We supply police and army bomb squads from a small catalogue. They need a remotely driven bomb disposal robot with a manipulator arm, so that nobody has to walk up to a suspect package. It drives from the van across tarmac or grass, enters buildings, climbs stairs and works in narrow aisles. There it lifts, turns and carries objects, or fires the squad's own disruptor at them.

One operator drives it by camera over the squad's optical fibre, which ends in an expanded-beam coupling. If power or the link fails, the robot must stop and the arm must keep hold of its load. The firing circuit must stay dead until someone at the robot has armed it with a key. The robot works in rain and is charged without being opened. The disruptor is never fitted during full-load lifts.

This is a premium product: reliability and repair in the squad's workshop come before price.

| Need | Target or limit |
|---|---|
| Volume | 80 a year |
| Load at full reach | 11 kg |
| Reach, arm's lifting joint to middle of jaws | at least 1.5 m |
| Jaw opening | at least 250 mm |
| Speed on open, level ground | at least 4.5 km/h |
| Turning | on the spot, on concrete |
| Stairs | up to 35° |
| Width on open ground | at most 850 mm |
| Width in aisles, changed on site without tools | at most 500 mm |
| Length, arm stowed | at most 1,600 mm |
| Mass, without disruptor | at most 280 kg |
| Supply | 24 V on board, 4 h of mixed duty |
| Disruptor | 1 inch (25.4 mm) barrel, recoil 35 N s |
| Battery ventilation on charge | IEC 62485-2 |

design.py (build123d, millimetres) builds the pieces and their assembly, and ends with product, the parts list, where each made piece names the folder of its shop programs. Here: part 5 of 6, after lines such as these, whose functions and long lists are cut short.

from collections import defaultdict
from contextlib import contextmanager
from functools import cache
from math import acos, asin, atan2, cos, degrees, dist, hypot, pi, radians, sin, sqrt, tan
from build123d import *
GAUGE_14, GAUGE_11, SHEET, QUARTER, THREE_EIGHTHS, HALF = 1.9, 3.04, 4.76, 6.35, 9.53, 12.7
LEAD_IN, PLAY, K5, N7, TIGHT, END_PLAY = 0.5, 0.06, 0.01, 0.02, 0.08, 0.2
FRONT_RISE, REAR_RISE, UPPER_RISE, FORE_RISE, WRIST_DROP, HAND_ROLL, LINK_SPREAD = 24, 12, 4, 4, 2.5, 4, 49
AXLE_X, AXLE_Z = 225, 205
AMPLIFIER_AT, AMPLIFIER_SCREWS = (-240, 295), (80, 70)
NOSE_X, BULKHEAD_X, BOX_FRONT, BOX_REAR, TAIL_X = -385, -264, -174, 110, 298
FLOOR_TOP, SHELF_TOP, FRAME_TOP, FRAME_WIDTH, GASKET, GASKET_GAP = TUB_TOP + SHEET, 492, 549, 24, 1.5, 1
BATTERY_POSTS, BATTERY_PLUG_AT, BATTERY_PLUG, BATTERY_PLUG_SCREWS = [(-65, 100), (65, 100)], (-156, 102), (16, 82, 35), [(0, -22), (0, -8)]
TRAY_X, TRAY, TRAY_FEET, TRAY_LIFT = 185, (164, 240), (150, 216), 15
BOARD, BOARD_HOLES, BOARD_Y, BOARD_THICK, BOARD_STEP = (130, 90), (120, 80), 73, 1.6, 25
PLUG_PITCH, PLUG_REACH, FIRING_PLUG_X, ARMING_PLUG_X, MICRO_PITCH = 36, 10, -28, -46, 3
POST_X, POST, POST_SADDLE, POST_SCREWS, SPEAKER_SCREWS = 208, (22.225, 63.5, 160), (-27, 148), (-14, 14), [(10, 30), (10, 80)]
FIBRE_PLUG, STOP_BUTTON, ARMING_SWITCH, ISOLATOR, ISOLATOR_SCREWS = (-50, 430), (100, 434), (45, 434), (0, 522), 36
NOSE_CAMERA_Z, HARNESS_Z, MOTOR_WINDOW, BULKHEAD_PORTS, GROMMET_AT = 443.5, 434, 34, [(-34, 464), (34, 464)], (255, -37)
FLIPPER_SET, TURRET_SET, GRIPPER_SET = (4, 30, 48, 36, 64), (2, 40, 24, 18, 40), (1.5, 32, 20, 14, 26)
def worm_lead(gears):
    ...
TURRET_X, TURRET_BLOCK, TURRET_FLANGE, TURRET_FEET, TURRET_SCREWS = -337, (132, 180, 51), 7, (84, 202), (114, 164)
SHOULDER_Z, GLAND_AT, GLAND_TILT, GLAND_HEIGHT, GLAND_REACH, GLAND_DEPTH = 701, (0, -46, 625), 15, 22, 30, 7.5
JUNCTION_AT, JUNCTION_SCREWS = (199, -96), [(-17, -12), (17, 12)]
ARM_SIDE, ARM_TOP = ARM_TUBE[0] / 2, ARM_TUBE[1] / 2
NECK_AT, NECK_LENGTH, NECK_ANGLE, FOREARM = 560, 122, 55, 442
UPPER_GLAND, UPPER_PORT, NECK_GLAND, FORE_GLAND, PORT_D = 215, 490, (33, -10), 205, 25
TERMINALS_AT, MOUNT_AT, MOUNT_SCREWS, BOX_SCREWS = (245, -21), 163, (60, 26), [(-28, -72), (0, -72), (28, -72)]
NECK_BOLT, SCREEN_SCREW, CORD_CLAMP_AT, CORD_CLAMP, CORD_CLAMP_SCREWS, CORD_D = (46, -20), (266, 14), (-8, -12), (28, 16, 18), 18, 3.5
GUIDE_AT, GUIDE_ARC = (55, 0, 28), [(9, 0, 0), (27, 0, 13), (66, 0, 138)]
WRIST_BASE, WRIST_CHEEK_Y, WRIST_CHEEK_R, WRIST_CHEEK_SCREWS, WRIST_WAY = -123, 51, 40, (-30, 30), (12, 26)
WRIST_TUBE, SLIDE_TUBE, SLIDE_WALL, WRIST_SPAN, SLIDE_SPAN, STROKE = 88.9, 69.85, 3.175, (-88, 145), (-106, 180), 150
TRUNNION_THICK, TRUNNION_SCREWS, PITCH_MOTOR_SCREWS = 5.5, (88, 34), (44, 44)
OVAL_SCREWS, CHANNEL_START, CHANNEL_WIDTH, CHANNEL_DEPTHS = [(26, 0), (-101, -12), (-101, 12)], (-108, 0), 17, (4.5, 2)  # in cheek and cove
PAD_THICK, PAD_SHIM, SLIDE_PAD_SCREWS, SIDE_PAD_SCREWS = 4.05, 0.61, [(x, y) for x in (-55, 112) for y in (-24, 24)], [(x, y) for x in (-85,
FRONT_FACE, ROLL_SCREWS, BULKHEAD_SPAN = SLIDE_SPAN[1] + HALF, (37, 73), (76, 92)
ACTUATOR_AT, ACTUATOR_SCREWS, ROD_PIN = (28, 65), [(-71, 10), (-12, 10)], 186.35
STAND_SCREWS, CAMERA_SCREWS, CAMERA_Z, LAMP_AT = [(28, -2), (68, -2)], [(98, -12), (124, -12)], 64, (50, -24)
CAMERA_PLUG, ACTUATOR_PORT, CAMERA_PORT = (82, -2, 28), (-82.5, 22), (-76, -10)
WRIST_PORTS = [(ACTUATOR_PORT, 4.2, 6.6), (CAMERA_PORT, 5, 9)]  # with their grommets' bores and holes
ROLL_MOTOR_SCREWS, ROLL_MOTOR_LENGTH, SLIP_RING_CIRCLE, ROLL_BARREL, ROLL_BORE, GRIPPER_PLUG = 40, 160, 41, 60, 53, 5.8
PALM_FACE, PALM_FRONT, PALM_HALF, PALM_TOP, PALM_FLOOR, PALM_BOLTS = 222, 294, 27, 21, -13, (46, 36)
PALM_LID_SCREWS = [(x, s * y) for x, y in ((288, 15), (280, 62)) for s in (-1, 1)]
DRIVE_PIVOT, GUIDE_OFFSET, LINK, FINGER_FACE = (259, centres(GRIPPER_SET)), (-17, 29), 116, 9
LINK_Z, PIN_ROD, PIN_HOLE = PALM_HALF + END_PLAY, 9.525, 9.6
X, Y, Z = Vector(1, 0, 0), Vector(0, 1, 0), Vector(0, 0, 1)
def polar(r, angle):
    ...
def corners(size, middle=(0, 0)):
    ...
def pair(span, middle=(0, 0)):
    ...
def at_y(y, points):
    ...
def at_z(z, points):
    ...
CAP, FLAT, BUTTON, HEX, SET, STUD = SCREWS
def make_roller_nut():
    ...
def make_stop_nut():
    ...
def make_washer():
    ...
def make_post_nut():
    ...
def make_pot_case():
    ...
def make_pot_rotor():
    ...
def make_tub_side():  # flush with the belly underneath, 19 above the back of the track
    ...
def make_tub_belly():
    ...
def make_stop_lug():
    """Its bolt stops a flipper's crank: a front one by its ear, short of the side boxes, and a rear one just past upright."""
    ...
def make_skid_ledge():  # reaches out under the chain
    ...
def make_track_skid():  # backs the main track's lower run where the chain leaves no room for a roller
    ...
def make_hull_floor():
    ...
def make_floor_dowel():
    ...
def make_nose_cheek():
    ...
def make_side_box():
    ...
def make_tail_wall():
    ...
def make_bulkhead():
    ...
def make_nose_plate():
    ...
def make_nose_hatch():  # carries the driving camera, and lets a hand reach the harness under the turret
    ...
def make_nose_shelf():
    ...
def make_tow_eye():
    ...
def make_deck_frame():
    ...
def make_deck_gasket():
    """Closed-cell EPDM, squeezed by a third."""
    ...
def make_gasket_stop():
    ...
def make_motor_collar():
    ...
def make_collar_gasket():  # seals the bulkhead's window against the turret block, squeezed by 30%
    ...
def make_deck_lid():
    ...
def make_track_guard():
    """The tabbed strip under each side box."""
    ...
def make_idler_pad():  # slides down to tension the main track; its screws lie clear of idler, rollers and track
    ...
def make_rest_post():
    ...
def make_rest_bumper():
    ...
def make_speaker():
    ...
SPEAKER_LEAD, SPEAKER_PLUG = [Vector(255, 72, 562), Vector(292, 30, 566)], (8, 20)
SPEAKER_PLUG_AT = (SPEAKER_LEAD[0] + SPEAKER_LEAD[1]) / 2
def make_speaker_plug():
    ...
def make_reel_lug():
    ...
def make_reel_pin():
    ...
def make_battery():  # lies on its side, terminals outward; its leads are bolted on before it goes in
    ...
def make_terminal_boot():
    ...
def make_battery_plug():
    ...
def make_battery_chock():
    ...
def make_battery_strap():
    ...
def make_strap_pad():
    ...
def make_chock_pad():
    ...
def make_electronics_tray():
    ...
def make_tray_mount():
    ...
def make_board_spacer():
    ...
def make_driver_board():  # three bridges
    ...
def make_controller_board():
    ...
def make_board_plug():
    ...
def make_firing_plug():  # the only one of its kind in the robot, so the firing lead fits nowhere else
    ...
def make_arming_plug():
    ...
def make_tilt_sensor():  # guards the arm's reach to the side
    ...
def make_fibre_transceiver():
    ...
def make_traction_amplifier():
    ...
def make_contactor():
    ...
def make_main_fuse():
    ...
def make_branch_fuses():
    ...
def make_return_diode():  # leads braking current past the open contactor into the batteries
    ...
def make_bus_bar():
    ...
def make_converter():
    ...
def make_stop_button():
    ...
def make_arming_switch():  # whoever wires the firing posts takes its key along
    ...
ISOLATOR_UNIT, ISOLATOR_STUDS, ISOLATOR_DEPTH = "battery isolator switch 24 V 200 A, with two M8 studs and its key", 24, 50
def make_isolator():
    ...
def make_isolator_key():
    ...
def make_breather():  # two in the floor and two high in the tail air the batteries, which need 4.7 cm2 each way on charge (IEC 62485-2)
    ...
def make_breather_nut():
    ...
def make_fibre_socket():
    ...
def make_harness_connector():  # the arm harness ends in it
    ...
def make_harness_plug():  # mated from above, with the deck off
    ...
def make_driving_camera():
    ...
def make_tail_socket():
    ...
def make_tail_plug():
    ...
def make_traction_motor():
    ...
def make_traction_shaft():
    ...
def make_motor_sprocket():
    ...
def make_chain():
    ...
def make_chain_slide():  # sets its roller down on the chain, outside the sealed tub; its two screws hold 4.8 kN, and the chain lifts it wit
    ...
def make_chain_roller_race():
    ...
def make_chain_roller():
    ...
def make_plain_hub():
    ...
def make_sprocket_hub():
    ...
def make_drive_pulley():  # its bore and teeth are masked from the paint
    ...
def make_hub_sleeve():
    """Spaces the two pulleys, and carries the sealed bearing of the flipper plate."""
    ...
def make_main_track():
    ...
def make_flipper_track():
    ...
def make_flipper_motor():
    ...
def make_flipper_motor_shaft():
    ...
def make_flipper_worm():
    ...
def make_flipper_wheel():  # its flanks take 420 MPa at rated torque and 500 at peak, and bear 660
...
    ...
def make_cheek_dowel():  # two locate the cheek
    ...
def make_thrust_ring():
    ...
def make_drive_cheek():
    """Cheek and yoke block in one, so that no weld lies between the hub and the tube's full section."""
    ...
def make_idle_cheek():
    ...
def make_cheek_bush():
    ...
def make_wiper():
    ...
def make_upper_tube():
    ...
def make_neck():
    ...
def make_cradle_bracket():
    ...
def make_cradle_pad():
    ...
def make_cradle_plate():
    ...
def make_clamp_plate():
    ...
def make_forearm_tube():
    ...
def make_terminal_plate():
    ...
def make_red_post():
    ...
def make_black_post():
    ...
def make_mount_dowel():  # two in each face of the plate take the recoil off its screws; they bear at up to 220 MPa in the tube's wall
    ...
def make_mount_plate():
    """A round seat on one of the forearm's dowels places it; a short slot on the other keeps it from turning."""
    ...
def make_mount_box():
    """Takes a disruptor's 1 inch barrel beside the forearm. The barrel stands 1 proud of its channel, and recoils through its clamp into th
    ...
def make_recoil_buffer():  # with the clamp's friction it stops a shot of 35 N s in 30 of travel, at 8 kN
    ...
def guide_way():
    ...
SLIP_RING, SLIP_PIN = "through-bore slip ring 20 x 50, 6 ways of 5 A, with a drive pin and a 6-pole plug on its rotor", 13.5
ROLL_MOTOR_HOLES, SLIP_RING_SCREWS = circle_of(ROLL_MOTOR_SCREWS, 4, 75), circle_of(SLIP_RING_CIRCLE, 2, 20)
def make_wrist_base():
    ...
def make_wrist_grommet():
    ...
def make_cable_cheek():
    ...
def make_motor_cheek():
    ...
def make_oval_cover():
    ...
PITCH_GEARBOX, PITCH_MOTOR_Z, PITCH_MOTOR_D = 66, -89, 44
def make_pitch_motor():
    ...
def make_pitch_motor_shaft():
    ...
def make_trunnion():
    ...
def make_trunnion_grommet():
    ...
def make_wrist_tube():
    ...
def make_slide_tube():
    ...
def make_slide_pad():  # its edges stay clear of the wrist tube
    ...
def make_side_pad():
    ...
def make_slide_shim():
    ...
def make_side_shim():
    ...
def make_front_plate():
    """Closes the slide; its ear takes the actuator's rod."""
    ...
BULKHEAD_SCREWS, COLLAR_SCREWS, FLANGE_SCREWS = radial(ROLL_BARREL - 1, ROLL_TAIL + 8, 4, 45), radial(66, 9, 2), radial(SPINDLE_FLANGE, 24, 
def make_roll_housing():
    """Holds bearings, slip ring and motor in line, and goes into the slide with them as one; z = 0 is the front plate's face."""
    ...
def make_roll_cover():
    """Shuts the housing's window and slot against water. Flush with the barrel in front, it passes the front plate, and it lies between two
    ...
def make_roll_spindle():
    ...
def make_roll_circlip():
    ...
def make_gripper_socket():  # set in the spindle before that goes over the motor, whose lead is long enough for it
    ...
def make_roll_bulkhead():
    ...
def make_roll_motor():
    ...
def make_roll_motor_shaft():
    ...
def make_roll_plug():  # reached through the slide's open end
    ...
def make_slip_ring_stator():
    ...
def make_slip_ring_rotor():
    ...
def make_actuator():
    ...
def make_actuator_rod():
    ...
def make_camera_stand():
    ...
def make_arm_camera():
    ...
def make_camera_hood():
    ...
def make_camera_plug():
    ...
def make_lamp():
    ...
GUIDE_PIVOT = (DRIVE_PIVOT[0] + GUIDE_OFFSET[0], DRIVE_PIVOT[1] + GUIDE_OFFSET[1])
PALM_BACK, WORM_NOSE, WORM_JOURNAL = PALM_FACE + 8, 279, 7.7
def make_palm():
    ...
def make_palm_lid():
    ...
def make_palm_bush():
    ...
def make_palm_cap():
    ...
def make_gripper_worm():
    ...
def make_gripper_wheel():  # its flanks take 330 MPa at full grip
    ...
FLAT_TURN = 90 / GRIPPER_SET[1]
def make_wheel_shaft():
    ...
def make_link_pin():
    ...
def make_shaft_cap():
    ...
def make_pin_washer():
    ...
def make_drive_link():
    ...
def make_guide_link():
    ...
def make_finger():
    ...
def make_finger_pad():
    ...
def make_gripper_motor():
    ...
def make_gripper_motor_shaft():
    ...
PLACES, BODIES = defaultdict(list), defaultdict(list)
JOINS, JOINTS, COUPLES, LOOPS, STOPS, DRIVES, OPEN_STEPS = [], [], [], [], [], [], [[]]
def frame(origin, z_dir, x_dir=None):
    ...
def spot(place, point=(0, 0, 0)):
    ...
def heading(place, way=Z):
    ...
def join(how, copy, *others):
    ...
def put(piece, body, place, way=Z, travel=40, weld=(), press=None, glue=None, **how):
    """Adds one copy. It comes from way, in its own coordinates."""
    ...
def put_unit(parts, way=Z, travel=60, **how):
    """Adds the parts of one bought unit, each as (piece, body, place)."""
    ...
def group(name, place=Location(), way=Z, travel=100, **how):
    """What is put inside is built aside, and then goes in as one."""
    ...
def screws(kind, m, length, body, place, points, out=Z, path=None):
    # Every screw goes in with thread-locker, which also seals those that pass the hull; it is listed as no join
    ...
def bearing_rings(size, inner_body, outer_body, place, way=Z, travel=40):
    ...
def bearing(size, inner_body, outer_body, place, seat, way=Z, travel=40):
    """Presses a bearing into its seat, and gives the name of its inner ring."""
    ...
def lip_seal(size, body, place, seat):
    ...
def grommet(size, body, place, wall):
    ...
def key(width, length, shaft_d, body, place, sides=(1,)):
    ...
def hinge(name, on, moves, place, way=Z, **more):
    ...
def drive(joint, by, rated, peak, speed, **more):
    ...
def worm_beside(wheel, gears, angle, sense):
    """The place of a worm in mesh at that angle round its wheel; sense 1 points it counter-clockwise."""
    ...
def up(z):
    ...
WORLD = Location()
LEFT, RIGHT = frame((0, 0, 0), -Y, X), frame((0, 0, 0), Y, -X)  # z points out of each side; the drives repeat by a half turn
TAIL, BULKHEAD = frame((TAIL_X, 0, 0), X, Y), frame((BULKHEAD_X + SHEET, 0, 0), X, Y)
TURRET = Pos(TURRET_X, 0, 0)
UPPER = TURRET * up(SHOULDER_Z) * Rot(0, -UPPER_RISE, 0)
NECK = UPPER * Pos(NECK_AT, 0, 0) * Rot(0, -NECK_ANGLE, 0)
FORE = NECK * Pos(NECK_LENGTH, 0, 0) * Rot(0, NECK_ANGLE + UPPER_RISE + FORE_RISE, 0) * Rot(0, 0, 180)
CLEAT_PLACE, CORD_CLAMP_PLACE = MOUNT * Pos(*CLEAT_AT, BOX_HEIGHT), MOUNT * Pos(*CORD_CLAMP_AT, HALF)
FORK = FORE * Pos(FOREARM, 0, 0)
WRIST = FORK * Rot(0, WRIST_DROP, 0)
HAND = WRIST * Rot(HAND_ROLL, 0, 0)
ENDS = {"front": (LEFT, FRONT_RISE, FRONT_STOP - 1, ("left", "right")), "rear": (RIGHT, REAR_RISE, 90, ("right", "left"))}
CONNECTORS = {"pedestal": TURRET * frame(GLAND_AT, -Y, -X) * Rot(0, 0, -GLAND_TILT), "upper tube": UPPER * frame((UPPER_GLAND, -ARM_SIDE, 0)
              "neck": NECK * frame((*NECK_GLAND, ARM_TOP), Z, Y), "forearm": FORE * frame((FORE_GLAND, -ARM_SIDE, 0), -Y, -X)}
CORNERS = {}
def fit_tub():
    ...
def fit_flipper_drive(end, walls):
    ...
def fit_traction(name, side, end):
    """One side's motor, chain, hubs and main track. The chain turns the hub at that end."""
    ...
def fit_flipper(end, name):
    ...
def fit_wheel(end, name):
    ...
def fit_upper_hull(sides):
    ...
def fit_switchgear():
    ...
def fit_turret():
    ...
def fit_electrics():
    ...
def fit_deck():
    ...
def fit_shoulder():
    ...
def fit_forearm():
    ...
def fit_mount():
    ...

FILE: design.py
def fit_wrist():
    half = WRIST_TUBE / 2
    sides = {s: WRIST * frame((0, s * half, 0), Y * s, X) for s in (-1, 1)}
    cheeks = {s: FORK * frame((0, s * WRIST_CHEEK_Y, 0), Y * s, X) for s in (-1, 1)}

    def cheek(piece, s):
        name = put(piece, "forearm", cheeks[s], travel=30)
        screws(CAP, 6, 25, "forearm", cheeks[s], [(WRIST_BASE - HALF, y, HALF / 2) for y in WRIST_CHEEK_SCREWS], -X)
        return name
    seats, outer_rings = {-1: cheek("Motor cheek", -1)}, {}
    face = frame((0, -WRIST_CHEEK_Y - HALF, 0), Y, -X)
    motor = put_unit([("Pitch motor", "forearm", FORK * face), ("Pitch motor shaft", "wrist", WRIST * face)], -Z)
    screws(FLAT, 6, 25, "forearm", FORK * face, at_z(HALF, corners(PITCH_MOTOR_SCREWS)))
    with group("wrist housing", WRIST, Y, 30):
        housing = put("Wrist tube", "wrist", WRIST)
        for s, side in sides.items():
            with group("motor trunnion" if s < 0 else "cable trunnion", side, Z, 40):
                trunnion = put("Trunnion", "wrist", side)
                inner, outer_rings[s] = bearing_rings("6805", "wrist", "forearm", cheeks[s])
                join("press", inner, trunnion)
            screws(FLAT, 4, 10, "wrist", side, at_z(TRUNNION_THICK, corners(TRUNNION_SCREWS)))
        put("Trunnion grommet", "wrist", sides[1] * up(-SHEET), path=[Z * -25, X * -110], press=housing)
        for port, bore, hole in WRIST_PORTS:
            grommet((bore, hole, SHEET), "wrist", WRIST * Pos(*port, half - SHEET), housing)
    seats[1] = cheek("Cable cheek", 1)
    for s in sides:
        join("glue", outer_rings[s], seats[s])  # slid in with anaerobic retaining compound, so that no pressing force crosses balls or motor
    put("Oval cover", "forearm", cheeks[1] * up(HALF))
    screws(FLAT, 4, 16, "forearm", cheeks[1], at_z(HALF + SHEET, OVAL_SCREWS))
    hinge("wrist pitch", "forearm", "wrist", WRIST, -Y, range=[WRIST_DROP - 90, WRIST_DROP + 90], after={"elbow": 70})
    drive("wrist pitch", motor, 110, 170, 15)

    with group("slide", WRIST, X, 280):
        tube = put("Slide tube", "slide", WRIST)
        put("Front plate", "slide", WRIST * frame((SLIDE_SPAN[1], 0, 0), X, Y), weld=[tube])
        for k, (name, points) in enumerate((("Slide", SLIDE_PAD_SCREWS), ("Side", SIDE_PAD_SCREWS)) * 2):
            wall = WRIST * Rot(90 * k, 0, 0) * up(SLIDE_TUBE / 2)
            put(f"{name} shim", "slide", wall)
            put(f"{name} pad", "slide", wall * up(PAD_SHIM))
            screws(FLAT, 3, 8, "slide", wall, at_z(PAD_SHIM + PAD_THICK, points))
    eye = WRIST * Pos(ROD_PIN, *ACTUATOR_AT)
    actuator = put_unit([("Actuator", "wrist", WRIST), ("Actuator rod", "slide", eye)])
    screws(CAP, 4, 8, "wrist", WRIST, at_z(half + 3.5, ACTUATOR_SCREWS))
    screws(CAP, 5, 20, "slide", eye, [(0, 0, 6)])
    JOINTS.append({"name": "extension", "type": "slide", "on": "wrist", "moves": "slide", "at": spot(WRIST), "axis": heading(WRIST, X), "range": [0, STROKE]})
    drive("extension", actuator, 600, 1200, 15)
    stand, camera = WRIST * up(half), WRIST * up(CAMERA_Z)
    with group("arm camera", WRIST):
        put("Camera stand", "wrist", stand)
        box, _ = put_unit([("Arm camera", "wrist", camera), ("Camera hood", "wrist", camera)])
        screws(CAP, 5, 20, "wrist", stand, at_z(6.5, CAMERA_SCREWS), -Z)
    screws(CAP, 4, 10, "wrist", stand, at_z(5.5, STAND_SCREWS))
    put("Camera plug", "wrist", camera * frame(CAMERA_PLUG, -X), travel=12, press=box)  # held by its own latch
    put("Lamp", "wrist", stand * Pos(*LAMP_AT, 5.5), travel=8)


def fit_gripper():
    sides = {1: "left", -1: "right"}
    links = {s: HAND * Pos(DRIVE_PIVOT[0], s * DRIVE_PIVOT[1]) * Rot(0, 0, s * LINK_SPREAD) for s in sides}
    guides = {s: HAND * Pos(GUIDE_PIVOT[0], s * GUIDE_PIVOT[1]) * Rot(0, 0, s * LINK_SPREAD) for s in sides}
    shafts = {s: links[s] * Rot(0, 0, -FLAT_TURN) for s in sides}
    place, nose, reach = worm_beside(shafts[1], GRIPPER_SET, FLAT_TURN - LINK_SPREAD - 90, 1), frame((FRONT_FACE, 0, 0), X, Y), Pos(LINK, 0)
    housing_at, wheels = WRIST * nose, {}
    along, thick = frame((BULKHEAD_SPAN[0], 0, 0), X, Y), BULKHEAD_SPAN[1] - BULKHEAD_SPAN[0]
    with group("gripper", WRIST, X, 300):
        palm = put("Palm", "hand", HAND)
        thrust = bearing("7000", "gripper worm", "hand", HAND * frame((WORM_NOSE, 0, 0), X), palm, -Z, 70)
        for s, name in sides.items():
            put("Palm bush", "hand", links[s] * up(-PALM_HALF), -Z, press=palm)
            with group(f"{name} gripper wheel", HAND):
                put("Wheel shaft", f"{name} links", shafts[s])
                key(4, 28, 12, f"{name} links", shafts[s] * up(4))
                wheels[s] = put("Gripper wheel", f"{name} links", shafts[s], travel=60)
        worm = put("Gripper worm", "gripper worm", place, -Z, 80, lead=worm_lead(GRIPPER_SET))
        join("press", worm, thrust, bearing("7000", "gripper worm", "hand", HAND * frame((PALM_FACE + 4 + END_PLAY, 0, 0), X), palm, -Z))
        put("Palm cap", "hand", HAND * frame((PALM_FRONT, 0, 0), X), press=palm)  # shuts the hole through which an anvil has backed bearing and worm
        with group("palm lid", HAND):
            lid = put("Palm lid", "hand", HAND * up(PALM_TOP))
            for s in sides:
                put("Palm bush", "hand", links[s] * up(PALM_TOP), press=lid)
        screws(FLAT, 4, 12, "hand", HAND, at_z(PALM_HALF, PALM_LID_SCREWS))
        for s, name in sides.items():
            put("Link pin", f"{name} guides", guides[s], travel=70)
            for face in (-1, 1):
                layer = Rot(90 - 90 * face, 0, 0) * up(LINK_Z)
                put("Drive link", f"{name} links", links[s] * layer)
                put("Guide link", f"{name} guides", guides[s] * layer)
                if face < 0:
                    put("Link pin", f"{name} links", links[s] * reach)
                    put("Link pin", f"{name} guides", guides[s] * reach)
                    jaw = links[s] * reach * Rot(0, 0, -s * LINK_SPREAD) * Rot(90 - 90 * s, 0, 0)
                    put("Finger pad", f"{name} finger", jaw, -Y, glue=put("Finger", f"{name} finger", jaw, Z * s, 70))
            for face in (-1, 1):
                layer = Rot(90 - 90 * face, 0, 0) * up(LINK_Z + QUARTER)
                put("Shaft cap", f"{name} links", links[s] * layer)
                screws(BUTTON, 5, 10, f"{name} links", links[s] * layer, [(0, 0, 1.2)])
                for body, pin in ((f"{name} links", links[s] * reach), (f"{name} guides", guides[s]), (f"{name} guides", guides[s] * reach)):
                    put("Pin washer", body, pin * layer)
                    screws(BUTTON, 4, 8, body, pin * layer, [(0, 0, 0.8)])
        motor = put_unit([("Gripper motor", "hand", HAND * frame((PALM_FACE, 0, 0), X, Y)),
                          ("Gripper motor shaft", "gripper worm", place * up(PALM_FACE + 4 - DRIVE_PIVOT[0]) * Rot(180, 0, 0))], -Z)
        with group("roll spindle", HAND * nose, -Z, 100):
            spindle = put("Roll spindle", "hand", HAND * nose)
            put("Gripper socket", "hand", HAND * nose * Pos(SLIP_PIN, 0, -72), travel=110, glue=spindle)
            for point, out in FLANGE_SCREWS:
                screws(SET, 4, 6, "hand", HAND * nose, [point], out)
        screws(FLAT, 5, 20, "hand", HAND * nose, at_z(16, corners(PALM_BOLTS)), -Z)
        with group("roll housing", housing_at, -Z, 130):
            housing = put("Roll housing", "slide", housing_at)
            rings = [bearing("6808", "hand", "slide", housing_at * up(z), housing, way) for z, way in ((3, Z), (-50, -Z))]
            lip_seal((42, 52, 4), "slide", housing_at * up(11), housing)
            for point, out in COLLAR_SCREWS:
                screws(SET, 3, 3, "slide", housing_at, [point], out)
        put("Roll circlip", "hand", housing_at * up(-51.8), -Z, 75)
        wall = WRIST * along
        with group("roll drive", WRIST, -X, 70):
            put("Roll bulkhead", "slide", wall)
            roll_motor = put_unit([("Roll motor", "slide", wall), ("Roll motor shaft", "hand", HAND * along)], -Z)
            screws(CAP, 5, 20, "slide", wall, at_z(thick - 6, ROLL_MOTOR_HOLES))
            put_unit([("Slip ring stator", "slide", wall * up(thick)), ("Slip ring rotor", "hand", HAND * along * up(thick))])
            screws(CAP, 3, 30, "slide", wall, at_z(thick + 22, SLIP_RING_SCREWS))
        for point, out in BULKHEAD_SCREWS:
            screws(FLAT, 4, 10, "slide", housing_at, [point], out)
        put("Roll cover", "slide", housing_at, Y, glue=housing)  # bedded in sealant, as is the lead in the slot's open end
    join("press", spindle, *rings)
    put("Roll plug", "slide", wall * up(-ROLL_MOTOR_LENGTH) * Rot(180, 0, 0), path=[Z * 31, Y * -80], press=roll_motor[0])  # held by its own latch
    drive("wrist roll", roll_motor, 25, 45, 45, brake=True)
    for s in sides:
        screws(CAP, 5, 16, "slide", housing_at, at_z(4, pair(ROLL_SCREWS[0], (0, s * ROLL_SCREWS[1] / 2))), path=[Z * 18, Y * s * 60])
    shut = degrees(asin((FINGER_FACE - DRIVE_PIVOT[1]) / LINK))
    hinge("wrist roll", "slide", "hand", housing_at)
    hinge("gripper", "hand", "left links", links[1], range=[round(shut - LINK_SPREAD + 0.05, 1), 90 - LINK_SPREAD])
    hinge("right jaw", "hand", "right links", links[-1])
    hinge("gripper worm", "hand", "gripper worm", place)
    for s, name in sides.items():
        hinge(f"{name} finger", f"{name} links", f"{name} finger", links[s] * reach)
        hinge(f"{name} guides", "hand", f"{name} guides", guides[s])
        LOOPS.append({"between": [f"{name} guides", f"{name} finger"], "at": spot(guides[s] * reach), "axis": heading(HAND)})
    COUPLES.append({"follows": "gripper worm", "drive": "gripper", "ratio": -GRIPPER_SET[1], "between": [worm, wheels[1]]})
    COUPLES.append({"follows": "right jaw", "drive": "gripper worm", "ratio": 1 / GRIPPER_SET[1], "between": [wheels[-1], worm]})
    drive("gripper", motor, 51, 60, 13)


def fit_robot():
    walls = fit_tub()
    for end in ENDS:
        fit_flipper_drive(end, walls)
    fit_traction("left", LEFT, "front")
    fit_traction("right", RIGHT, "rear")
    for corner in CORNERS:
        fit_flipper(*corner)
    fit_upper_hull(walls)
    fit_switchgear()
    fit_turret()
    fit_electrics()
    fit_deck()
    fit_shoulder()
    fit_forearm()
    fit_wrist()
    fit_gripper()
    fit_mount()
    for corner in CORNERS:
        fit_wheel(*corner)


# ---------------------------------------------------------------- cables

BEND, CLOSE_BEND = 3.5, 3.05  # diameters


def laid(body, place, d, *course, bend=BEND):
    """Points and directions along straight runs with round bends."""
    points = [Vector(p) for p in course]
    ways = [(b - a).normalized() for a, b in zip(points, points[1:])]
    rows = [(points[0], ways[0])]
    for corner, before, after in zip(points[1:], ways, ways[1:]):
        half, r = radians(before.get_angle(after)) / 2, bend * d
        rows += [(corner - before * r * tan(half), before), (corner + (after - before).normalized() * r * (1 / cos(half) - 1), (before + after).normalized()),
                 (corner + after * r * tan(half), after)]
    return [[body, spot(place, p), heading(place, way)] for p, way in (*rows, (points[-1], ways[-1]))]


def cable(d, *stretches, finish="black rubber"):
    return {"d": d, "finish": finish, "through": [row for stretch in stretches for row in stretch]}


def lead(d, *course, body="hull", place=WORLD, finish="black rubber", bend=BEND):
    return cable(d, laid(body, place, d, *course, bend=bend), finish=finish)


def through(body, place, *rows):
    return [[body, spot(place, p), heading(place, Vector(way).normalized())] for p, way in rows]


def loop(body, place, radius, y, angles):
    """Part of a circle round a joint's axis, which unwinds as the joint opens."""
    sense = 1 if angles[1] > angles[0] else -1
    return through(body, place, *((at_y(y, [polar(radius, a)])[0], at_y(0, [polar(sense, a + 90)])[0]) for a in angles))


RED, BLACK = "red rubber", "black rubber"
BAY_X, STRIP_Z = BULKHEAD_X + SHEET, AMPLIFIER_AT[1] + 55


def battery_cables():
    (x, y), half, post, stud, high = BATTERY_PLUG_AT, BATTERY_PLUG[1] / 2, FLOOR_TOP + 100, FLOOR_TOP + 30, ISOLATOR[1]
    low, upper, switch, pole = FLOOR_TOP + 10, FLOOR_TOP + 26, TAIL_X - SHEET - ISOLATOR_DEPTH, ISOLATOR_STUDS / 2
    return [*(lead(8, (x, s * (y + half), z), (x, s * 186, z), (boot, s * 186, post - drop), finish=RED if s * side < 0 else BLACK)
              for s in (-1, 1) for side, z, boot, drop in ((1, upper, -98.7, 9.7), (-1, low, 28.2, 5.4))),
            lead(8, (x, half - y, low), (x, y - half, low)),  # the two batteries in series
            lead(8, (x, half - y, upper), (x, -22, upper), (x, -47, high), (BAY_X + 30, -47, high), finish=RED),
            lead(8, (BAY_X + 30, -17, high), (-150, -pole, high), (switch, -pole, high), finish=RED),
            lead(8, (switch, pole, high), (-110, pole, high), (-190, pole, 508), (-190, -99, 508), (-190, -99, stud + 40), finish=RED),
            lead(8, (x, y - half, upper), (x, 30, upper), (x, 30, 491), (-220, 48, 491), (-220, 48, stud)),
            lead(3, (284, -108, 452), (268, -108, 452), (268, -108, 545), (60, -68, 545), (-170, -32, 545), (BAY_X + 20, -32, 528), finish=RED),  # charging
            lead(3, (284, -103, 452), (268, -103, 452), (268, -103, 545), (60, -63, 545), (-132, 80, 545), (-132, 70, 470), (-190, 48, 470), (-190, 48, stud))]


def supply_cables():
    stud, fuses, diode = FLOOR_TOP + 30, BAY_X + 18, BAY_X + 12
    return [lead(8, (-214, -95, 473), (-222, -50, 473), (-222, -50, STRIP_Z), finish=RED),
            lead(8, (-205, 48, stud), (-205, 48, 478), (-205, -50, 478), (-205, -50, STRIP_Z)),
            *(lead(8, (x, y, STRIP_Z), (x, y, 394), (cross - 30, y, 394), (cross + 30, y + 102, 394), (end, y + 102, 394), (end, y + 102, STRIP_Z), finish=finish)  # on to the rear amplifier
              for x, y, cross, end, finish in ((-272, -58, 5, 222, RED), (-258, -45, -1, 205, BLACK))),
            *(lead(12, (s * 192, s * 50, 320), (s * 90.8, s * 50, 320)) for s in (-1, 1)),  # traction motors
            *(lead(8, (s * 240, s * 40.5, STRIP_Z - 6), (s * 240, s * 11.7, STRIP_Z - 6)) for s in (-1, 1)),  # flipper motors
            lead(6, (-218, -99, 474), (diode, -99, 482), finish=RED), lead(6, (-192, -102, 477), (diode, -109, 494), finish=RED),
            lead(8, (-214, -99, stud + 40), (-214, -99, 495), (fuses, -99, 513), finish=RED), lead(8, (-190, -103, 475), (fuses, -119, 510), finish=RED),  # to the branch fuses
            lead(6, (-220, 44, stud - 4), (-226, 28, 470), (-222, -60, 500), (fuses, -87, 510)),
            *(lead(7, (fuses, -109 + 10 * k, 533), (-176 + 8 * k, -109 + 10 * k, 533), (-176 + 8 * k, 16, z), (98, 16, z), (98, 131, z), (282, 131, z), (282, 75, z), (260, 75, z), finish=RED, bend=CLOSE_BEND)
              for k, z in enumerate(PLUG_LEVELS)),  # driver boards
            lead(3.5, (fuses, -119, 533), (-140, -119, 533), (-140, -119, 450), (-140, 110, 450), (-195, 110, 450), (-195, 110, stud - 4), finish=RED),  # converter
            lead(3.5, (-205, 52, 434), (-205, 80, 429)),
            lead(4, (fuses, -84, 532), (-208, -80, 532), (-182, -34, 470), (-182, -13, 429), (BAY_X + 52, -13, 429), finish=RED)]  # accessory socket


PLUG_LEVELS = [FLOOR_TOP + TRAY_LIFT + GAUGE_11 + k * (BOARD_STEP + BOARD_THICK) + 6 for k in (1, 2, 3)]


def hull_leads():
    (low, second, third), aisle, inlet = PLUG_LEVELS, BOARD_Y - BOARD[1] / 2 - PLUG_REACH, BAY_X + 52
    fore, mid, aft, firing, arming = (TRAY_X + x for x in (-PLUG_PITCH, 0, PLUG_PITCH, FIRING_PLUG_X, ARMING_PLUG_X))

    def to_arm(d, x, side, z, y, lift):
        return lead(d, (x, side * aisle, z), (x, y, z), (110, y, z), (-130, y, HARNESS_Z + lift), (inlet, y, HARNESS_Z + lift))
    return [to_arm(6.5, mid, 1, low, -6, -7),  # shoulder
            to_arm(6, fore, 1, second, -3.5, 1), to_arm(5.5, mid, 1, second, -10, 1), to_arm(3, aft, 1, second, 3, 1),  # elbow, wrist pitch, roll brake
            *(to_arm(4.5, x, 1, third, y, 8) for x, y in ((fore, 2.1), (mid, -2.5), (aft, -7.1))),  # extension, roll, gripper
            to_arm(4.5, firing, -1, low, 1, -7), to_arm(4.5, mid - 8, -1, low, 6, -7),  # firing posts; camera and lamp
            lead(3, (276, *ARMING_SWITCH), (262, *ARMING_SWITCH), (262, 8, 436), (arming, 8, 436), (arming, 8, low), (arming, -aisle, low)),
            lead(5, (fore, aisle, low), (fore, -5, low), (100, 9, 476), (-140, 9, 476), (-140, 52, 519), (-161, 52, 519)),  # turret
            *(lead(3, (s * AXLE_X, s * 50, AMPLIFIER_AT[1] - 43), (s * AXLE_X, s * 50, AXLE_Z + 27)) for s in (-1, 1)),  # the flippers' potentiometers
            lead(3, (-318, 19, 462), (-300, 34, 464), (-236, 34, 464), (-232, 52, 498)),  # the turret's
            lead(4, (-200, 92, 433.8), (-200, 92, 462), (-136, 92, 462), (-136, 16, 470), (86, 16, 470), (86, -78, low), (110, -78, low)),  # 12 V
            lead(3, (-180, -99, 455), (-134, -99, 455), (-134, -16, 450), (96, -16, 450), (96, -68, low), (110, -68, low)),  # contactor coil
            lead(3, (276, *STOP_BUTTON), (264, *STOP_BUTTON), (264, 20, 440), (273, -20, low), (273, -63, low), (260, -63, low)),
            lead(4, (284, -92, 452), (260, -83, low)),  # tail socket
            lead(2, (282, *FIBRE_PLUG), (266, *FIBRE_PLUG), (266, -50, 490), (237, -50, 490), finish="orange rubber"),
            lead(3, (aft + 9, -aisle, low), (aft + 9, -6, low), (aft + 9, -6, 492), (aft + 9, -31, 492)),  # transceiver
            lead(3, (mid + 8, -aisle, low), (mid + 8, -6, low), (240, -6, 408), (240, 50, 400), (240, 50, STRIP_Z)),  # drive bus
            lead(3, (255, 50, STRIP_Z), (255, 50, 400.5), (32, 50, 400.5), (-28, -51, 400.5), (-240, -51, 400.5), (-240, -51, STRIP_Z)),
            lead(2.5, (133, -50, 497), (102, -50, 497), (84, -15, 490), (-130, -15, 470), (-170, -12, 442), (inlet, -12, 442)),  # video from the arm
            lead(3, (133, -60, 488), (102, -60, 488), (82, -18, 478), (-140, -18, 464), (-235, -34, 464), (-290, -34, 464), (-345, -20, NOSE_CAMERA_Z), (NOSE_X + 26 - SHEET, -3, NOSE_CAMERA_Z)),
            lead(4, (POST_X - POST[0] / 2, 72, 568), SPEAKER_LEAD[0], SPEAKER_PLUG_AT),  # speaker
            lead(4, SPEAKER_PLUG_AT, SPEAKER_LEAD[1], (*GROMMET_AT, 575), (*GROMMET_AT, 526), (215, -60, 526), (215, -60, 505.4))]


HARNESS_D, ARM_HARNESS_D, BREAKOUT_Z, FORE_BREAKOUT = 12, 8.5, 576, (260, 6, 0)

def through_fitting(name, body, sense=1):
    """The harness's bend in an elbow fitting, on its way out (1) or in."""
    r, height = CLOSE_BEND * ARM_HARNESS_D, GLAND_HEIGHT + 0.5
    rows = [((r - r * cos(a), 0, height - r + r * sin(a)), (sin(a), 0, cos(a))) for a in (0, pi / 4, pi / 2)] + [((GLAND_REACH, 0, height), X)]
    return through(body, CONNECTORS[name], *((p, Vector(way) * sense) for p, way in rows[::sense]))


def arm_cables():
    shoulder, elbow = TURRET * up(SHOULDER_Z), NECK * Pos(NECK_LENGTH, 0)
    outlet, side, mouth, way_out = (GLAND_REACH, 0, GLAND_HEIGHT), JUNCTION_AT[1], 4 - ARM_SIDE, GLAND_AT[2] - 3.5
    on_turret, on_upper, on_fore = ({"body": body, "place": place} for body, place in (("turret", TURRET), ("upper arm", UPPER), ("forearm", FORE)))
    # Under the turret 750 of the harness lie free in a figure of eight, so that the full slew twists it by 120 degrees a metre
    slack = [(-321, 0, HARNESS_Z), (-288, -131, 430), (-372, -131, 420), (-372, -72, 416), (-284, 8, 416), (-280, 131, 416), (-366, 131, 417), (TURRET_X, 0, 420)]
    return [cable(HARNESS_D, laid("hull", WORLD, HARNESS_D, (BAY_X - 14, 0, HARNESS_Z), *slack, (TURRET_X, 0, 480), bend=CLOSE_BEND), laid("turret", TURRET, HARNESS_D, (0, 0, 545), (0, 0, BREAKOUT_Z))),
            cable(ARM_HARNESS_D, laid("turret", TURRET, ARM_HARNESS_D, (0, -2, BREAKOUT_Z), (0, -7, GLAND_AT[2]), (0, GLAND_AT[1] + GLAND_DEPTH, GLAND_AT[2])), through_fitting("pedestal", "turret")),
            cable(14, through("turret", CONNECTORS["pedestal"], (outlet, (1, -0.2, 0))), loop("turret", shoulder, 68, -58.5, (185, 145, 105)),
                  through("upper arm", UPPER, ((95, -58.5, 14), (1, 0, -0.45))), through("upper arm", CONNECTORS["upper tube"], (outlet, -X)), finish="#4a4d52 rubber"),
            lead(6, (-2, 4, BREAKOUT_Z), (-4, 0, way_out), (BRACKET_PORT, 0, way_out), (BRACKET_PORT, side, way_out), (BRACKET_PORT, side, 678), **on_turret),
            lead(4.5, (BRACKET_PORT - 1, side, 678), (BRACKET_PORT - 1, side, 706), **on_turret),  # shoulder motor
            lead(4, (BRACKET_PORT + 2, side, 678), (BRACKET_PORT + 4, side, 696), (151, side, 696), **on_turret),  # accessory socket
            lead(1.5, (24, -38.6, 652), (30, -40, 640), (44, -40, 627), (BRACKET_PORT - 3, -40, way_out), **on_turret),  # the shoulder's potentiometer
            lead(5, (UPPER_GLAND + 40, 4, 5), (UPPER_GLAND + 90, -6, 10), (NECK_AT - 6, -10, 0),
                 *(spot(UPPER.inverse() * CONNECTORS["neck"], p) for p in ((0, 0, -28), (0, 0, GLAND_HEIGHT), outlet)), **on_upper),
            lead(5, spot(NECK.inverse() * CONNECTORS["neck"], outlet), (33, 40, 55), (-29, 42, 62), (-29, 78, 36), (-11, 78, 36), body="upper arm", place=NECK),  # elbow motor
            lead(2, (-47, 39.1, 0), (-60, 40.5, 0), (-66, 54, 23), body="upper arm", place=elbow),  # its potentiometer
            cable(ARM_HARNESS_D, through_fitting("upper tube", "upper arm", -1),
                  laid("upper arm", UPPER, ARM_HARNESS_D, (UPPER_GLAND, mouth, 0), (UPPER_GLAND, 9, 0), (UPPER_PORT - 12, 6, 0), (UPPER_PORT + 27, 58, -6), (NECK_AT - 10, 58, -10)),
                  loop("upper arm", elbow, 52, 58, (-90, -45, 0, 40)), through("forearm", FORE, ((95, -58, 12), (1, 0, -0.3))), through_fitting("forearm", "forearm", -1),
                  laid("forearm", FORE, ARM_HARNESS_D, (FORE_GLAND, mouth, 0), (FORE_GLAND, FORE_BREAKOUT[1], 0), FORE_BREAKOUT, bend=CLOSE_BEND)),
            *(lead(2, (FORE_BREAKOUT[0], 3 + k, -3), (FORE_BREAKOUT[0] + 14 + k, 3 + k, -5), (FORE_BREAKOUT[0] + 14 + k, k - 10, -17), (TERMINALS_AT[0] + 6.5 * k, k - 10, TERMINALS_AT[1]),
                   (TERMINALS_AT[0] + 6.5 * k, ARM_SIDE - 6, TERMINALS_AT[1]), **on_fore) for k in (-2, 0, 2))]


def wrist_cables():
    start, channel, plug = FORE_BREAKOUT[0] - FOREARM, WRIST_CHEEK_Y + HALF - 0.6, (CAMERA_PLUG[0] - 40, CAMERA_PLUG[1], CAMERA_Z + CAMERA_PLUG[2])
    motor_y, roll_plug, slot, cavity = PITCH_MOTOR_Z - WRIST_CHEEK_Y - HALF, BULKHEAD_SPAN[0] - ROLL_MOTOR_LENGTH - 5, ROLL_BORE / 2 + 1.5, FRONT_FACE - 64

    def by_trunnion(d, z, *course):
        return (laid("forearm", FORK, d, (start, 7, z / 2), (-150, 8, z), (-110, 8, z), (-110, channel, z), (2, channel, z), (2, 47, z), bend=CLOSE_BEND)
                + laid("wrist", WRIST, d, (2, 43, z), (2, 28, z), *course, bend=CLOSE_BEND))
    spare = [((cavity + 2 + 0.66 * k, *polar(11, 90 * k)), (0.04, *polar(1, 90 * k + 90))) for k in range(9)]
    return [lead(4.5, (start, 3, 0), (-119, -10, 0), (-119, -10, 44), (-104, motor_y, 44), (-104, motor_y, PITCH_MOTOR_D / 2), body="forearm", place=FORK),  # pitch motor
            cable(4, by_trunnion(4, 0, (*ACTUATOR_PORT, 0), (*ACTUATOR_PORT, 65), (-68, *ACTUATOR_AT))),  # actuator and its limit switches
            cable(4.5, by_trunnion(4.5, 4.5, (-24, 28, 4.5), (-62, 22, 21), (*CAMERA_PORT, 21), (*CAMERA_PORT, 95), (10, *plug[1:]), plug)),  # camera, video and lamp
            lead(3, (plug[0], -6, plug[2] - 3), (12, -12, 84), (12, -24, 58), (43, -24, 58), body="wrist", place=WRIST),  # on to the lamp
            cable(4.5, by_trunnion(4.5, -4.5, (-13, 28, -4.5)),
                  laid("slide", WRIST, 4.5, (-85, 28, -4.5), (roll_plug - 14, 28, -4.5), (roll_plug - 14, 0, 0), (roll_plug, 0, 0), bend=CLOSE_BEND)),  # roll motor and slip ring
            lead(2.8, (roll_plug, 0, 6), (roll_plug - 11, 0, 6), (roll_plug - 11, -19, 20), (-40, -19, 20), (-5, 0, slot), (BULKHEAD_SPAN[1], 0, slot), (BULKHEAD_SPAN[1] + 10, 0, 25),
                 body="slide", place=WRIST),  # on to the slip ring
            cable(3, through("hand", HAND, *spare))]  # gripper motor, 140 long


UPPER_TURNS, LOWER_TURNS, SPARE_TURNS, SPARE_PITCH = 6, 14, 34.25, 4


def coil(course, radius, turns, spare_turns=0):
    """Quarter turns of a cord round a curve."""
    way, rows = Edge.make_spline([Vector(p) for p in course]), []
    pitch = (way.length - spare_turns * SPARE_PITCH) / turns
    for k in range(round(4 * (turns + spare_turns)) + 1):
        spare = max(0, k / 4 - turns)
        share, r = min(1, ((k / 4 - spare) * pitch + spare * SPARE_PITCH) / way.length), min(radius, max(7.5, radius + k / 4 - turns))
        point, ahead = way.position_at(share), way.tangent_at(share)
        across = (X - ahead * ahead.X).normalized().rotate(Axis((0, 0, 0), ahead), 90 * k)
        along = ahead * (SPARE_PITCH if spare else pitch if k < 4 * turns else pitch / 2) + ahead.cross(across) * 2 * pi * r
        rows += through("forearm" if point.Z > 780 else "hull", WORLD, (point + across * r, along))
    return rows


def coiled_tether():
    """The coil cord, 3.9 m of bend-insensitive fibre (ITU-T G.657.B3, good to a radius of 5), from the operator's coupling through guide, cleat and clamp to the
    fibre socket. Below the clamp 3.3 m hang free, of which the arm's furthest reach draws out half. Its turns are listed with the nearer link"""
    guide, (_, width, height) = guide_way(), CORD_CLAMP
    return cable(CORD_D, through("forearm", CLEAT_PLACE * Pos(GUIDE_AT), *((guide.position_at(t), -guide.tangent_at(t)) for t in (0.99, 0.7, 0.4, 0.15, 0.08, 0))),
                 through("forearm", CLEAT_PLACE, ((42, 0, 28), -X), ((30, 0, 17), -Z), ((28, 11, 6), (-0.3, 1, 0))),
                 coil(((48, 49, 968), (84, 45, 944), (118, 41, 919)), 9, UPPER_TURNS),
                 through("forearm", CORD_CLAMP_PLACE, *(((0, s * width / 2, height / 2), Y) for s in (-1, 1))),
                 coil(((132, -14, 914), (133, -33, 908), (137, -42, 886), (152, -48, 840), (186, -52, 785), (232, -54, 690), (284, -78, 598), (320, -74, 530), (324, -46, 480), (322, -10, 472), (326, 4, 442), (340, -22, 428)),
                      11, LOWER_TURNS, SPARE_TURNS),
                 through("hull", TAIL, ((*FIBRE_PLUG, 16), -Z)))


def cables():
    return [*battery_cables(), *supply_cables(), *hull_leads(), *arm_cables(), *wrist_cables(), coiled_tether()]


if __name__ == "__main__":
    fit_robot()
    assembly = Compound(children=[
        *[place * make_tub_belly() for place in PLACES["Tub belly"]],  # Tub belly
        *[place * make_tub_side() for place in PLACES["Tub side"]],  # Tub side
        *[place * make_skid_ledge() for place in PLACES["Skid ledge"]],  # Skid ledge
        *[place * make_stop_lug() for place in PLACES["Stop lug"]],  # Stop lug
        *[place * make_stop_nut() for place in PLACES["Stop nut"]],  # Stop nut
        *[place * make_gear_case() for place in PLACES["Gear case"]],  # Gear case
        *[place * make_flipper_wheel() for place in PLACES["Flipper wheel"]],  # Flipper wheel
        *[place * make_flipper_worm() for place in PLACES["Flipper worm"]],  # Flipper worm
        *[place * make_worm_carrier() for place in PLACES["Worm carrier"]],  # Worm carrier
        *[place * make_flipper_motor() for place in PLACES["Flipper motor"]],  # Flipper motor
        *[place * make_flipper_motor_shaft() for place in PLACES["Flipper motor shaft"]],  # Flipper motor shaft
        *[place * make_case_cap() for place in PLACES["Case cap"]],  # Case cap
        *[place * make_gear_cover() for place in PLACES["Gear cover"]],  # Gear cover
        *[place * make_cross_shaft() for place in PLACES["Cross shaft"]],  # Cross shaft
        *[place * make_shaft_bush() for place in PLACES["Shaft bush"]],  # Shaft bush
        *[place * make_pot_case() for place in PLACES["Pot case"]],  # Pot case
        *[place * make_pot_rotor() for place in PLACES["Pot rotor"]],  # Pot rotor
        *[place * make_case_dowel() for place in PLACES["Case dowel"]],  # Case dowel
        *[place * make_traction_motor() for place in PLACES["Traction motor"]],  # Traction motor
        *[place * make_traction_shaft() for place in PLACES["Traction shaft"]],  # Traction shaft
        *[place * make_washer() for place in PLACES["Washer"]],  # Washer
        *[place * make_traction_amplifier() for place in PLACES["Traction amplifier"]],  # Traction amplifier
        *[place * make_motor_sprocket() for place in PLACES["Motor sprocket"]],  # Motor sprocket
        *[place * make_idler_pad() for place in PLACES["Idler pad"]],  # Idler pad
        *[place * make_track_skid() for place in PLACES["Track skid"]],  # Track skid
        *[place * make_chain_slide() for place in PLACES["Chain slide"]],  # Chain slide
        *[place * make_chain_roller_race() for place in PLACES["Chain roller race"]],  # Chain roller race
        *[place * make_chain_roller() for place in PLACES["Chain roller"]],  # Chain roller
        *[place * make_crank_boss() for place in PLACES["Crank boss"]],  # Crank boss
        *[place * make_crank() for place in PLACES["Crank"]],  # Crank
        *[place * make_sprocket_hub() for place in PLACES["Sprocket hub"]],  # Sprocket hub
        *[place * make_shaft_washer() for place in PLACES["Shaft washer"]],  # Shaft washer
        *[place * make_chain() for place in PLACES["Chain"]],  # Chain
        *[place * make_drive_pulley() for place in PLACES["Drive pulley"]],  # Drive pulley
        *[place * make_plain_hub() for place in PLACES["Plain hub"]],  # Plain hub
        *[place * make_roller() for place in PLACES["Roller"]],  # Roller
        *[place * make_roller_screw() for place in PLACES["Roller screw"]],  # Roller screw
        *[place * make_main_track() for place in PLACES["Main track"]],  # Main track
        *[place * make_idler() for place in PLACES["Idler"]],  # Idler
        *[place * make_idler_bush() for place in PLACES["Idler bush"]],  # Idler bush
        *[place * make_idler_axle() for place in PLACES["Idler axle"]],  # Idler axle
        *[place * make_hub_sleeve() for place in PLACES["Hub sleeve"]],  # Hub sleeve
        *[place * make_crank_block() for place in PLACES["Crank block"]],  # Crank block
        *[place * make_mirrored_flipper_plate() for place in PLACES["Mirrored flipper plate"]],  # Mirrored flipper plate
        *[place * make_tip_axle() for place in PLACES["Tip axle"]],  # Tip axle
        *[place * make_tension_block() for place in PLACES["Tension block"]],  # Tension block
        *[place * make_roller_nut() for place in PLACES["Roller nut"]],  # Roller nut
        *[place * make_tip_pulley() for place in PLACES["Tip pulley"]],  # Tip pulley
        *[place * make_flipper_track() for place in PLACES["Flipper track"]],  # Flipper track
        *[place * make_tip_cap() for place in PLACES["Tip cap"]],  # Tip cap
        *[place * make_tip_screw() for place in PLACES["Tip screw"]],  # Tip screw
        *[place * make_wheel_socket() for place in PLACES["Wheel socket"]],  # Wheel socket
        *[place * make_flipper_plate() for place in PLACES["Flipper plate"]],  # Flipper plate
        *[place * make_floor_dowel() for place in PLACES["Floor dowel"]],  # Floor dowel
        *[place * make_hull_floor() for place in PLACES["Hull floor"]],  # Hull floor
        *[place * make_bulkhead() for place in PLACES["Bulkhead"]],  # Bulkhead
        *[place * make_nose_plate() for place in PLACES["Nose plate"]],  # Nose plate
        *[place * make_battery_chock() for place in PLACES["Battery chock"]],  # Battery chock
        *[place * make_nose_shelf() for place in PLACES["Nose shelf"]],  # Nose shelf
        *[place * make_tail_wall() for place in PLACES["Tail wall"]],  # Tail wall
        *[place * make_nose_cheek() for place in PLACES["Nose cheek"]],  # Nose cheek
        *[place * make_side_box() for place in PLACES["Side box"]],  # Side box
        *[place * make_tow_eye() for place in PLACES["Tow eye"]],  # Tow eye
        *[place * make_deck_frame() for place in PLACES["Deck frame"]],  # Deck frame
        *[place * make_motor_collar() for place in PLACES["Motor collar"]],  # Motor collar
        *[place * make_collar_gasket() for place in PLACES["Collar gasket"]],  # Collar gasket
        *[place * make_track_guard() for place in PLACES["Track guard"]],  # Track guard
        *[place * make_reel_lug() for place in PLACES["Reel lug"]],  # Reel lug
        *[place * make_reel_pin() for place in PLACES["Reel pin"]],  # Reel pin
        *[place * make_chock_pad() for place in PLACES["Chock pad"]],  # Chock pad
        *[place * make_breather() for place in PLACES["Breather"]],  # Breather
        *[place * make_breather_nut() for place in PLACES["Breather nut"]],  # Breather nut
        *[place * make_return_diode() for place in PLACES["Return diode"]],  # Return diode
        *[place * make_main_fuse() for place in PLACES["Main fuse"]],  # Main fuse
        *[place * make_branch_fuses() for place in PLACES["Branch fuses"]],  # Branch fuses
        *[place * make_harness_connector() for place in PLACES["Harness connector"]],  # Harness connector
        *[place * make_harness_plug() for place in PLACES["Harness plug"]],  # Harness plug
        *[place * make_isolator() for place in PLACES["Isolator"]],  # Isolator
        *[place * make_isolator_key() for place in PLACES["Isolator key"]],  # Isolator key
        *[place * make_contactor() for place in PLACES["Contactor"]],  # Contactor
        *[place * make_bus_bar() for place in PLACES["Bus bar"]],  # Bus bar
        *[place * make_converter() for place in PLACES["Converter"]],  # Converter
        *[place * make_battery_plug() for place in PLACES["Battery plug"]],  # Battery plug
        *[place * make_turret_block() for place in PLACES["Turret block"]],  # Turret block
        *[place * make_turret_spindle() for place in PLACES["Turret spindle"]],  # Turret spindle
        *[place * make_harness_seal() for place in PLACES["Harness seal"]],  # Harness seal
        *[place * make_stop_pin() for place in PLACES["Stop pin"]],  # Stop pin
        *[place * make_turret_cover() for place in PLACES["Turret cover"]],  # Turret cover
        *[place * make_bearing_retainer() for place in PLACES["Bearing retainer"]],  # Bearing retainer
        *[place * make_stop_block() for place in PLACES["Stop block"]],  # Stop block
        *[place * make_turret_wheel() for place in PLACES["Turret wheel"]],  # Turret wheel
        *[place * make_turret_nut() for place in PLACES["Turret nut"]],  # Turret nut
        *[place * make_worm_cap() for place in PLACES["Worm cap"]],  # Worm cap
        *[place * make_turret_worm() for place in PLACES["Turret worm"]],  # Turret worm
        *[place * make_turret_motor() for place in PLACES["Turret motor"]],  # Turret motor
        *[place * make_turret_motor_shaft() for place in PLACES["Turret motor shaft"]],  # Turret motor shaft
        *[place * make_nose_hatch() for place in PLACES["Nose hatch"]],  # Nose hatch
        *[place * make_driving_camera() for place in PLACES["Driving camera"]],  # Driving camera
        *[place * make_fibre_socket() for place in PLACES["Fibre socket"]],  # Fibre socket
        *[place * make_stop_button() for place in PLACES["Stop button"]],  # Stop button
        *[place * make_arming_switch() for place in PLACES["Arming switch"]],  # Arming switch
        *[place * make_tail_socket() for place in PLACES["Tail socket"]],  # Tail socket
        *[place * make_tail_plug() for place in PLACES["Tail plug"]],  # Tail plug
        *[place * make_battery() for place in PLACES["Battery"]],  # Battery
        *[place * make_terminal_boot() for place in PLACES["Terminal boot"]],  # Terminal boot
        *[place * make_battery_strap() for place in PLACES["Battery strap"]],  # Battery strap
        *[place * make_strap_pad() for place in PLACES["Strap pad"]],  # Strap pad
        *[place * make_tray_mount() for place in PLACES["Tray mount"]],  # Tray mount
        *[place * make_electronics_tray() for place in PLACES["Electronics tray"]],  # Electronics tray
        *[place * make_board_spacer() for place in PLACES["Board spacer"]],  # Board spacer
        *[place * make_driver_board() for place in PLACES["Driver board"]],  # Driver board
        *[place * make_board_plug() for place in PLACES["Board plug"]],  # Board plug
        *[place * make_controller_board() for place in PLACES["Controller board"]],  # Controller board
        *[place * make_firing_plug() for place in PLACES["Firing plug"]],  # Firing plug
        *[place * make_arming_plug() for place in PLACES["Arming plug"]],  # Arming plug
        *[place * make_tilt_sensor() for place in PLACES["Tilt sensor"]],  # Tilt sensor
        *[place * make_fibre_transceiver() for place in PLACES["Fibre transceiver"]],  # Fibre transceiver
        *[place * make_deck_gasket() for place in PLACES["Deck gasket"]],  # Deck gasket
        *[place * make_gasket_stop() for place in PLACES["Gasket stop"]],  # Gasket stop
        *[place * make_deck_lid() for place in PLACES["Deck lid"]],  # Deck lid
        *[place * make_rest_post() for place in PLACES["Rest post"]],  # Rest post
        *[place * make_rest_bumper() for place in PLACES["Rest bumper"]],  # Rest bumper
        *[place * make_speaker() for place in PLACES["Speaker"]],  # Speaker
        *[place * make_speaker_plug() for place in PLACES["Speaker plug"]],  # Speaker plug
        *[place * make_turret_plate() for place in PLACES["Turret plate"]],  # Turret plate
        *[place * make_pedestal() for place in PLACES["Pedestal"]],  # Pedestal
        *[place * make_shoulder_drum() for place in PLACES["Shoulder drum"]],  # Shoulder drum
        *[place * make_shoulder_input_cover() for place in PLACES["Shoulder input cover"]],  # Shoulder input cover
        *[place * make_shoulder_pot() for place in PLACES["Shoulder pot"]],  # Shoulder pot
        *[place * make_shoulder_reducer_ring() for place in PLACES["Shoulder reducer ring"]],  # Shoulder reducer ring
        *[place * make_shoulder_reducer_carrier() for place in PLACES["Shoulder reducer carrier"]],  # Shoulder reducer carrier
        *[place * make_shoulder_reducer_sun() for place in PLACES["Shoulder reducer sun"]],  # Shoulder reducer sun
        *[place * make_shoulder_output_cover() for place in PLACES["Shoulder output cover"]],  # Shoulder output cover
        *[place * make_output_hub() for place in PLACES["Output hub"]],  # Output hub
        *[place * make_cheek_dowel() for place in PLACES["Cheek dowel"]],  # Cheek dowel
        *[place * make_friction_shim() for place in PLACES["Friction shim"]],  # Friction shim
        *[place * make_thrust_ring() for place in PLACES["Thrust ring"]],  # Thrust ring
        *[place * make_connector_nipple() for place in PLACES["Connector nipple"]],  # Connector nipple
        *[place * make_angle_connector() for place in PLACES["Angle connector"]],  # Angle connector
        *[place * make_drive_cheek() for place in PLACES["Drive cheek"]],  # Drive cheek
        *[place * make_upper_tube() for place in PLACES["Upper tube"]],  # Upper tube
        *[place * make_neck() for place in PLACES["Neck"]],  # Neck
        *[place * make_elbow_drum() for place in PLACES["Elbow drum"]],  # Elbow drum
        *[place * make_idle_cheek() for place in PLACES["Idle cheek"]],  # Idle cheek
        *[place * make_cheek_bush() for place in PLACES["Cheek bush"]],  # Cheek bush
        *[place * make_wiper() for place in PLACES["Wiper"]],  # Wiper
        *[place * make_cradle_bracket() for place in PLACES["Cradle bracket"]],  # Cradle bracket
        *[place * make_cradle_pad() for place in PLACES["Cradle pad"]],  # Cradle pad
        *[place * make_cradle_plate() for place in PLACES["Cradle plate"]],  # Cradle plate
        *[place * make_clamp_plate() for place in PLACES["Clamp plate"]],  # Clamp plate
        *[place * make_riser() for place in PLACES["Riser"]],  # Riser
        *[place * make_accessory_rail() for place in PLACES["Accessory rail"]],  # Accessory rail
        *[place * make_accessory_shoe() for place in PLACES["Accessory shoe"]],  # Accessory shoe
        *[place * make_shoe_keeper() for place in PLACES["Shoe keeper"]],  # Shoe keeper
        *[place * make_motor_bracket() for place in PLACES["Motor bracket"]],  # Motor bracket
        *[place * make_bracket_end() for place in PLACES["Bracket end"]],  # Bracket end
        *[place * make_shoulder_motor() for place in PLACES["Shoulder motor"]],  # Shoulder motor
        *[place * make_shoulder_motor_shaft() for place in PLACES["Shoulder motor shaft"]],  # Shoulder motor shaft
        *[place * make_junction_box() for place in PLACES["Junction box"]],  # Junction box
        *[place * make_elbow_input_cover() for place in PLACES["Elbow input cover"]],  # Elbow input cover
        *[place * make_elbow_pot() for place in PLACES["Elbow pot"]],  # Elbow pot
        *[place * make_elbow_reducer_ring() for place in PLACES["Elbow reducer ring"]],  # Elbow reducer ring
        *[place * make_elbow_reducer_carrier() for place in PLACES["Elbow reducer carrier"]],  # Elbow reducer carrier
        *[place * make_elbow_reducer_sun() for place in PLACES["Elbow reducer sun"]],  # Elbow reducer sun
        *[place * make_elbow_output_cover() for place in PLACES["Elbow output cover"]],  # Elbow output cover
        *[place * make_forearm_tube() for place in PLACES["Forearm tube"]],  # Forearm tube
        *[place * make_wrist_base() for place in PLACES["Wrist base"]],  # Wrist base
        *[place * make_wrist_grommet() for place in PLACES["Wrist grommet"]],  # Wrist grommet
        *[place * make_mount_dowel() for place in PLACES["Mount dowel"]],  # Mount dowel
        *[place * make_elbow_motor() for place in PLACES["Elbow motor"]],  # Elbow motor
        *[place * make_elbow_motor_shaft() for place in PLACES["Elbow motor shaft"]],  # Elbow motor shaft
        *[place * make_terminal_plate() for place in PLACES["Terminal plate"]],  # Terminal plate
        *[place * make_red_post() for place in PLACES["Red post"]],  # Red post
        *[place * make_post_nut() for place in PLACES["Post nut"]],  # Post nut
        *[place * make_black_post() for place in PLACES["Black post"]],  # Black post
        *[place * make_motor_cheek() for place in PLACES["Motor cheek"]],  # Motor cheek
        *[place * make_pitch_motor() for place in PLACES["Pitch motor"]],  # Pitch motor
        *[place * make_pitch_motor_shaft() for place in PLACES["Pitch motor shaft"]],  # Pitch motor shaft
        *[place * make_wrist_tube() for place in PLACES["Wrist tube"]],  # Wrist tube
        *[place * make_trunnion() for place in PLACES["Trunnion"]],  # Trunnion
        *[place * make_trunnion_grommet() for place in PLACES["Trunnion grommet"]],  # Trunnion grommet
        *[place * make_cable_cheek() for place in PLACES["Cable cheek"]],  # Cable cheek
        *[place * make_oval_cover() for place in PLACES["Oval cover"]],  # Oval cover
        *[place * make_slide_tube() for place in PLACES["Slide tube"]],  # Slide tube
        *[place * make_front_plate() for place in PLACES["Front plate"]],  # Front plate
        *[place * make_slide_shim() for place in PLACES["Slide shim"]],  # Slide shim
        *[place * make_slide_pad() for place in PLACES["Slide pad"]],  # Slide pad
        *[place * make_side_shim() for place in PLACES["Side shim"]],  # Side shim
        *[place * make_side_pad() for place in PLACES["Side pad"]],  # Side pad
        *[place * make_actuator() for place in PLACES["Actuator"]],  # Actuator
        *[place * make_actuator_rod() for place in PLACES["Actuator rod"]],  # Actuator rod
        *[place * make_camera_stand() for place in PLACES["Camera stand"]],  # Camera stand
        *[place * make_arm_camera() for place in PLACES["Arm camera"]],  # Arm camera
        *[place * make_camera_hood() for place in PLACES["Camera hood"]],  # Camera hood
        *[place * make_camera_plug() for place in PLACES["Camera plug"]],  # Camera plug
        *[place * make_lamp() for place in PLACES["Lamp"]],  # Lamp
        *[place * make_palm() for place in PLACES["Palm"]],  # Palm
        *[place * make_palm_cap() for place in PLACES["Palm cap"]],  # Palm cap
        *[place * make_palm_bush() for place in PLACES["Palm bush"]],  # Palm bush
        *[place * make_wheel_shaft() for place in PLACES["Wheel shaft"]],  # Wheel shaft
        *[place * make_gripper_wheel() for place in PLACES["Gripper wheel"]],  # Gripper wheel
        *[place * make_gripper_worm() for place in PLACES["Gripper worm"]],  # Gripper worm
        *[place * make_palm_lid() for place in PLACES["Palm lid"]],  # Palm lid
        *[place * make_link_pin() for place in PLACES["Link pin"]],  # Link pin
        *[place * make_drive_link() for place in PLACES["Drive link"]],  # Drive link
        *[place * make_guide_link() for place in PLACES["Guide link"]],  # Guide link
        *[place * make_finger() for place in PLACES["Finger"]],  # Finger
        *[place * make_finger_pad() for place in PLACES["Finger pad"]],  # Finger pad
        *[place * make_shaft_cap() for place in PLACES["Shaft cap"]],  # Shaft cap
        *[place * make_pin_washer() for place in PLACES["Pin washer"]],  # Pin washer
        *[place * make_gripper_motor() for place in PLACES["Gripper motor"]],  # Gripper motor
        *[place * make_gripper_motor_shaft() for place in PLACES["Gripper motor shaft"]],  # Gripper motor shaft
        *[place * make_roll_spindle() for place in PLACES["Roll spindle"]],  # Roll spindle
        *[place * make_gripper_socket() for place in PLACES["Gripper socket"]],  # Gripper socket
        *[place * make_roll_housing() for place in PLACES["Roll housing"]],  # Roll housing
        *[place * make_roll_circlip() for place in PLACES["Roll circlip"]],  # Roll circlip

        *[place * make_roll_bulkhead() for place in PLACES["Roll bulkhead"]],  # Roll bulkhead
        *[place * make_roll_motor() for place in PLACES["Roll motor"]],  # Roll motor
        *[place * make_roll_motor_shaft() for place in PLACES["Roll motor shaft"]],  # Roll motor shaft
        *[place * make_slip_ring_stator() for place in PLACES["Slip ring stator"]],  # Slip ring stator
        *[place * make_slip_ring_rotor() for place in PLACES["Slip ring rotor"]],  # Slip ring rotor
        *[place * make_roll_cover() for place in PLACES["Roll cover"]],  # Roll cover
        *[place * make_roll_plug() for place in PLACES["Roll plug"]],  # Roll plug
        *[place * make_mount_plate() for place in PLACES["Mount plate"]],  # Mount plate
        *[place * make_mount_box() for place in PLACES["Mount box"]],  # Mount box
        *[place * make_recoil_buffer() for place in PLACES["Recoil buffer"]],  # Recoil buffer
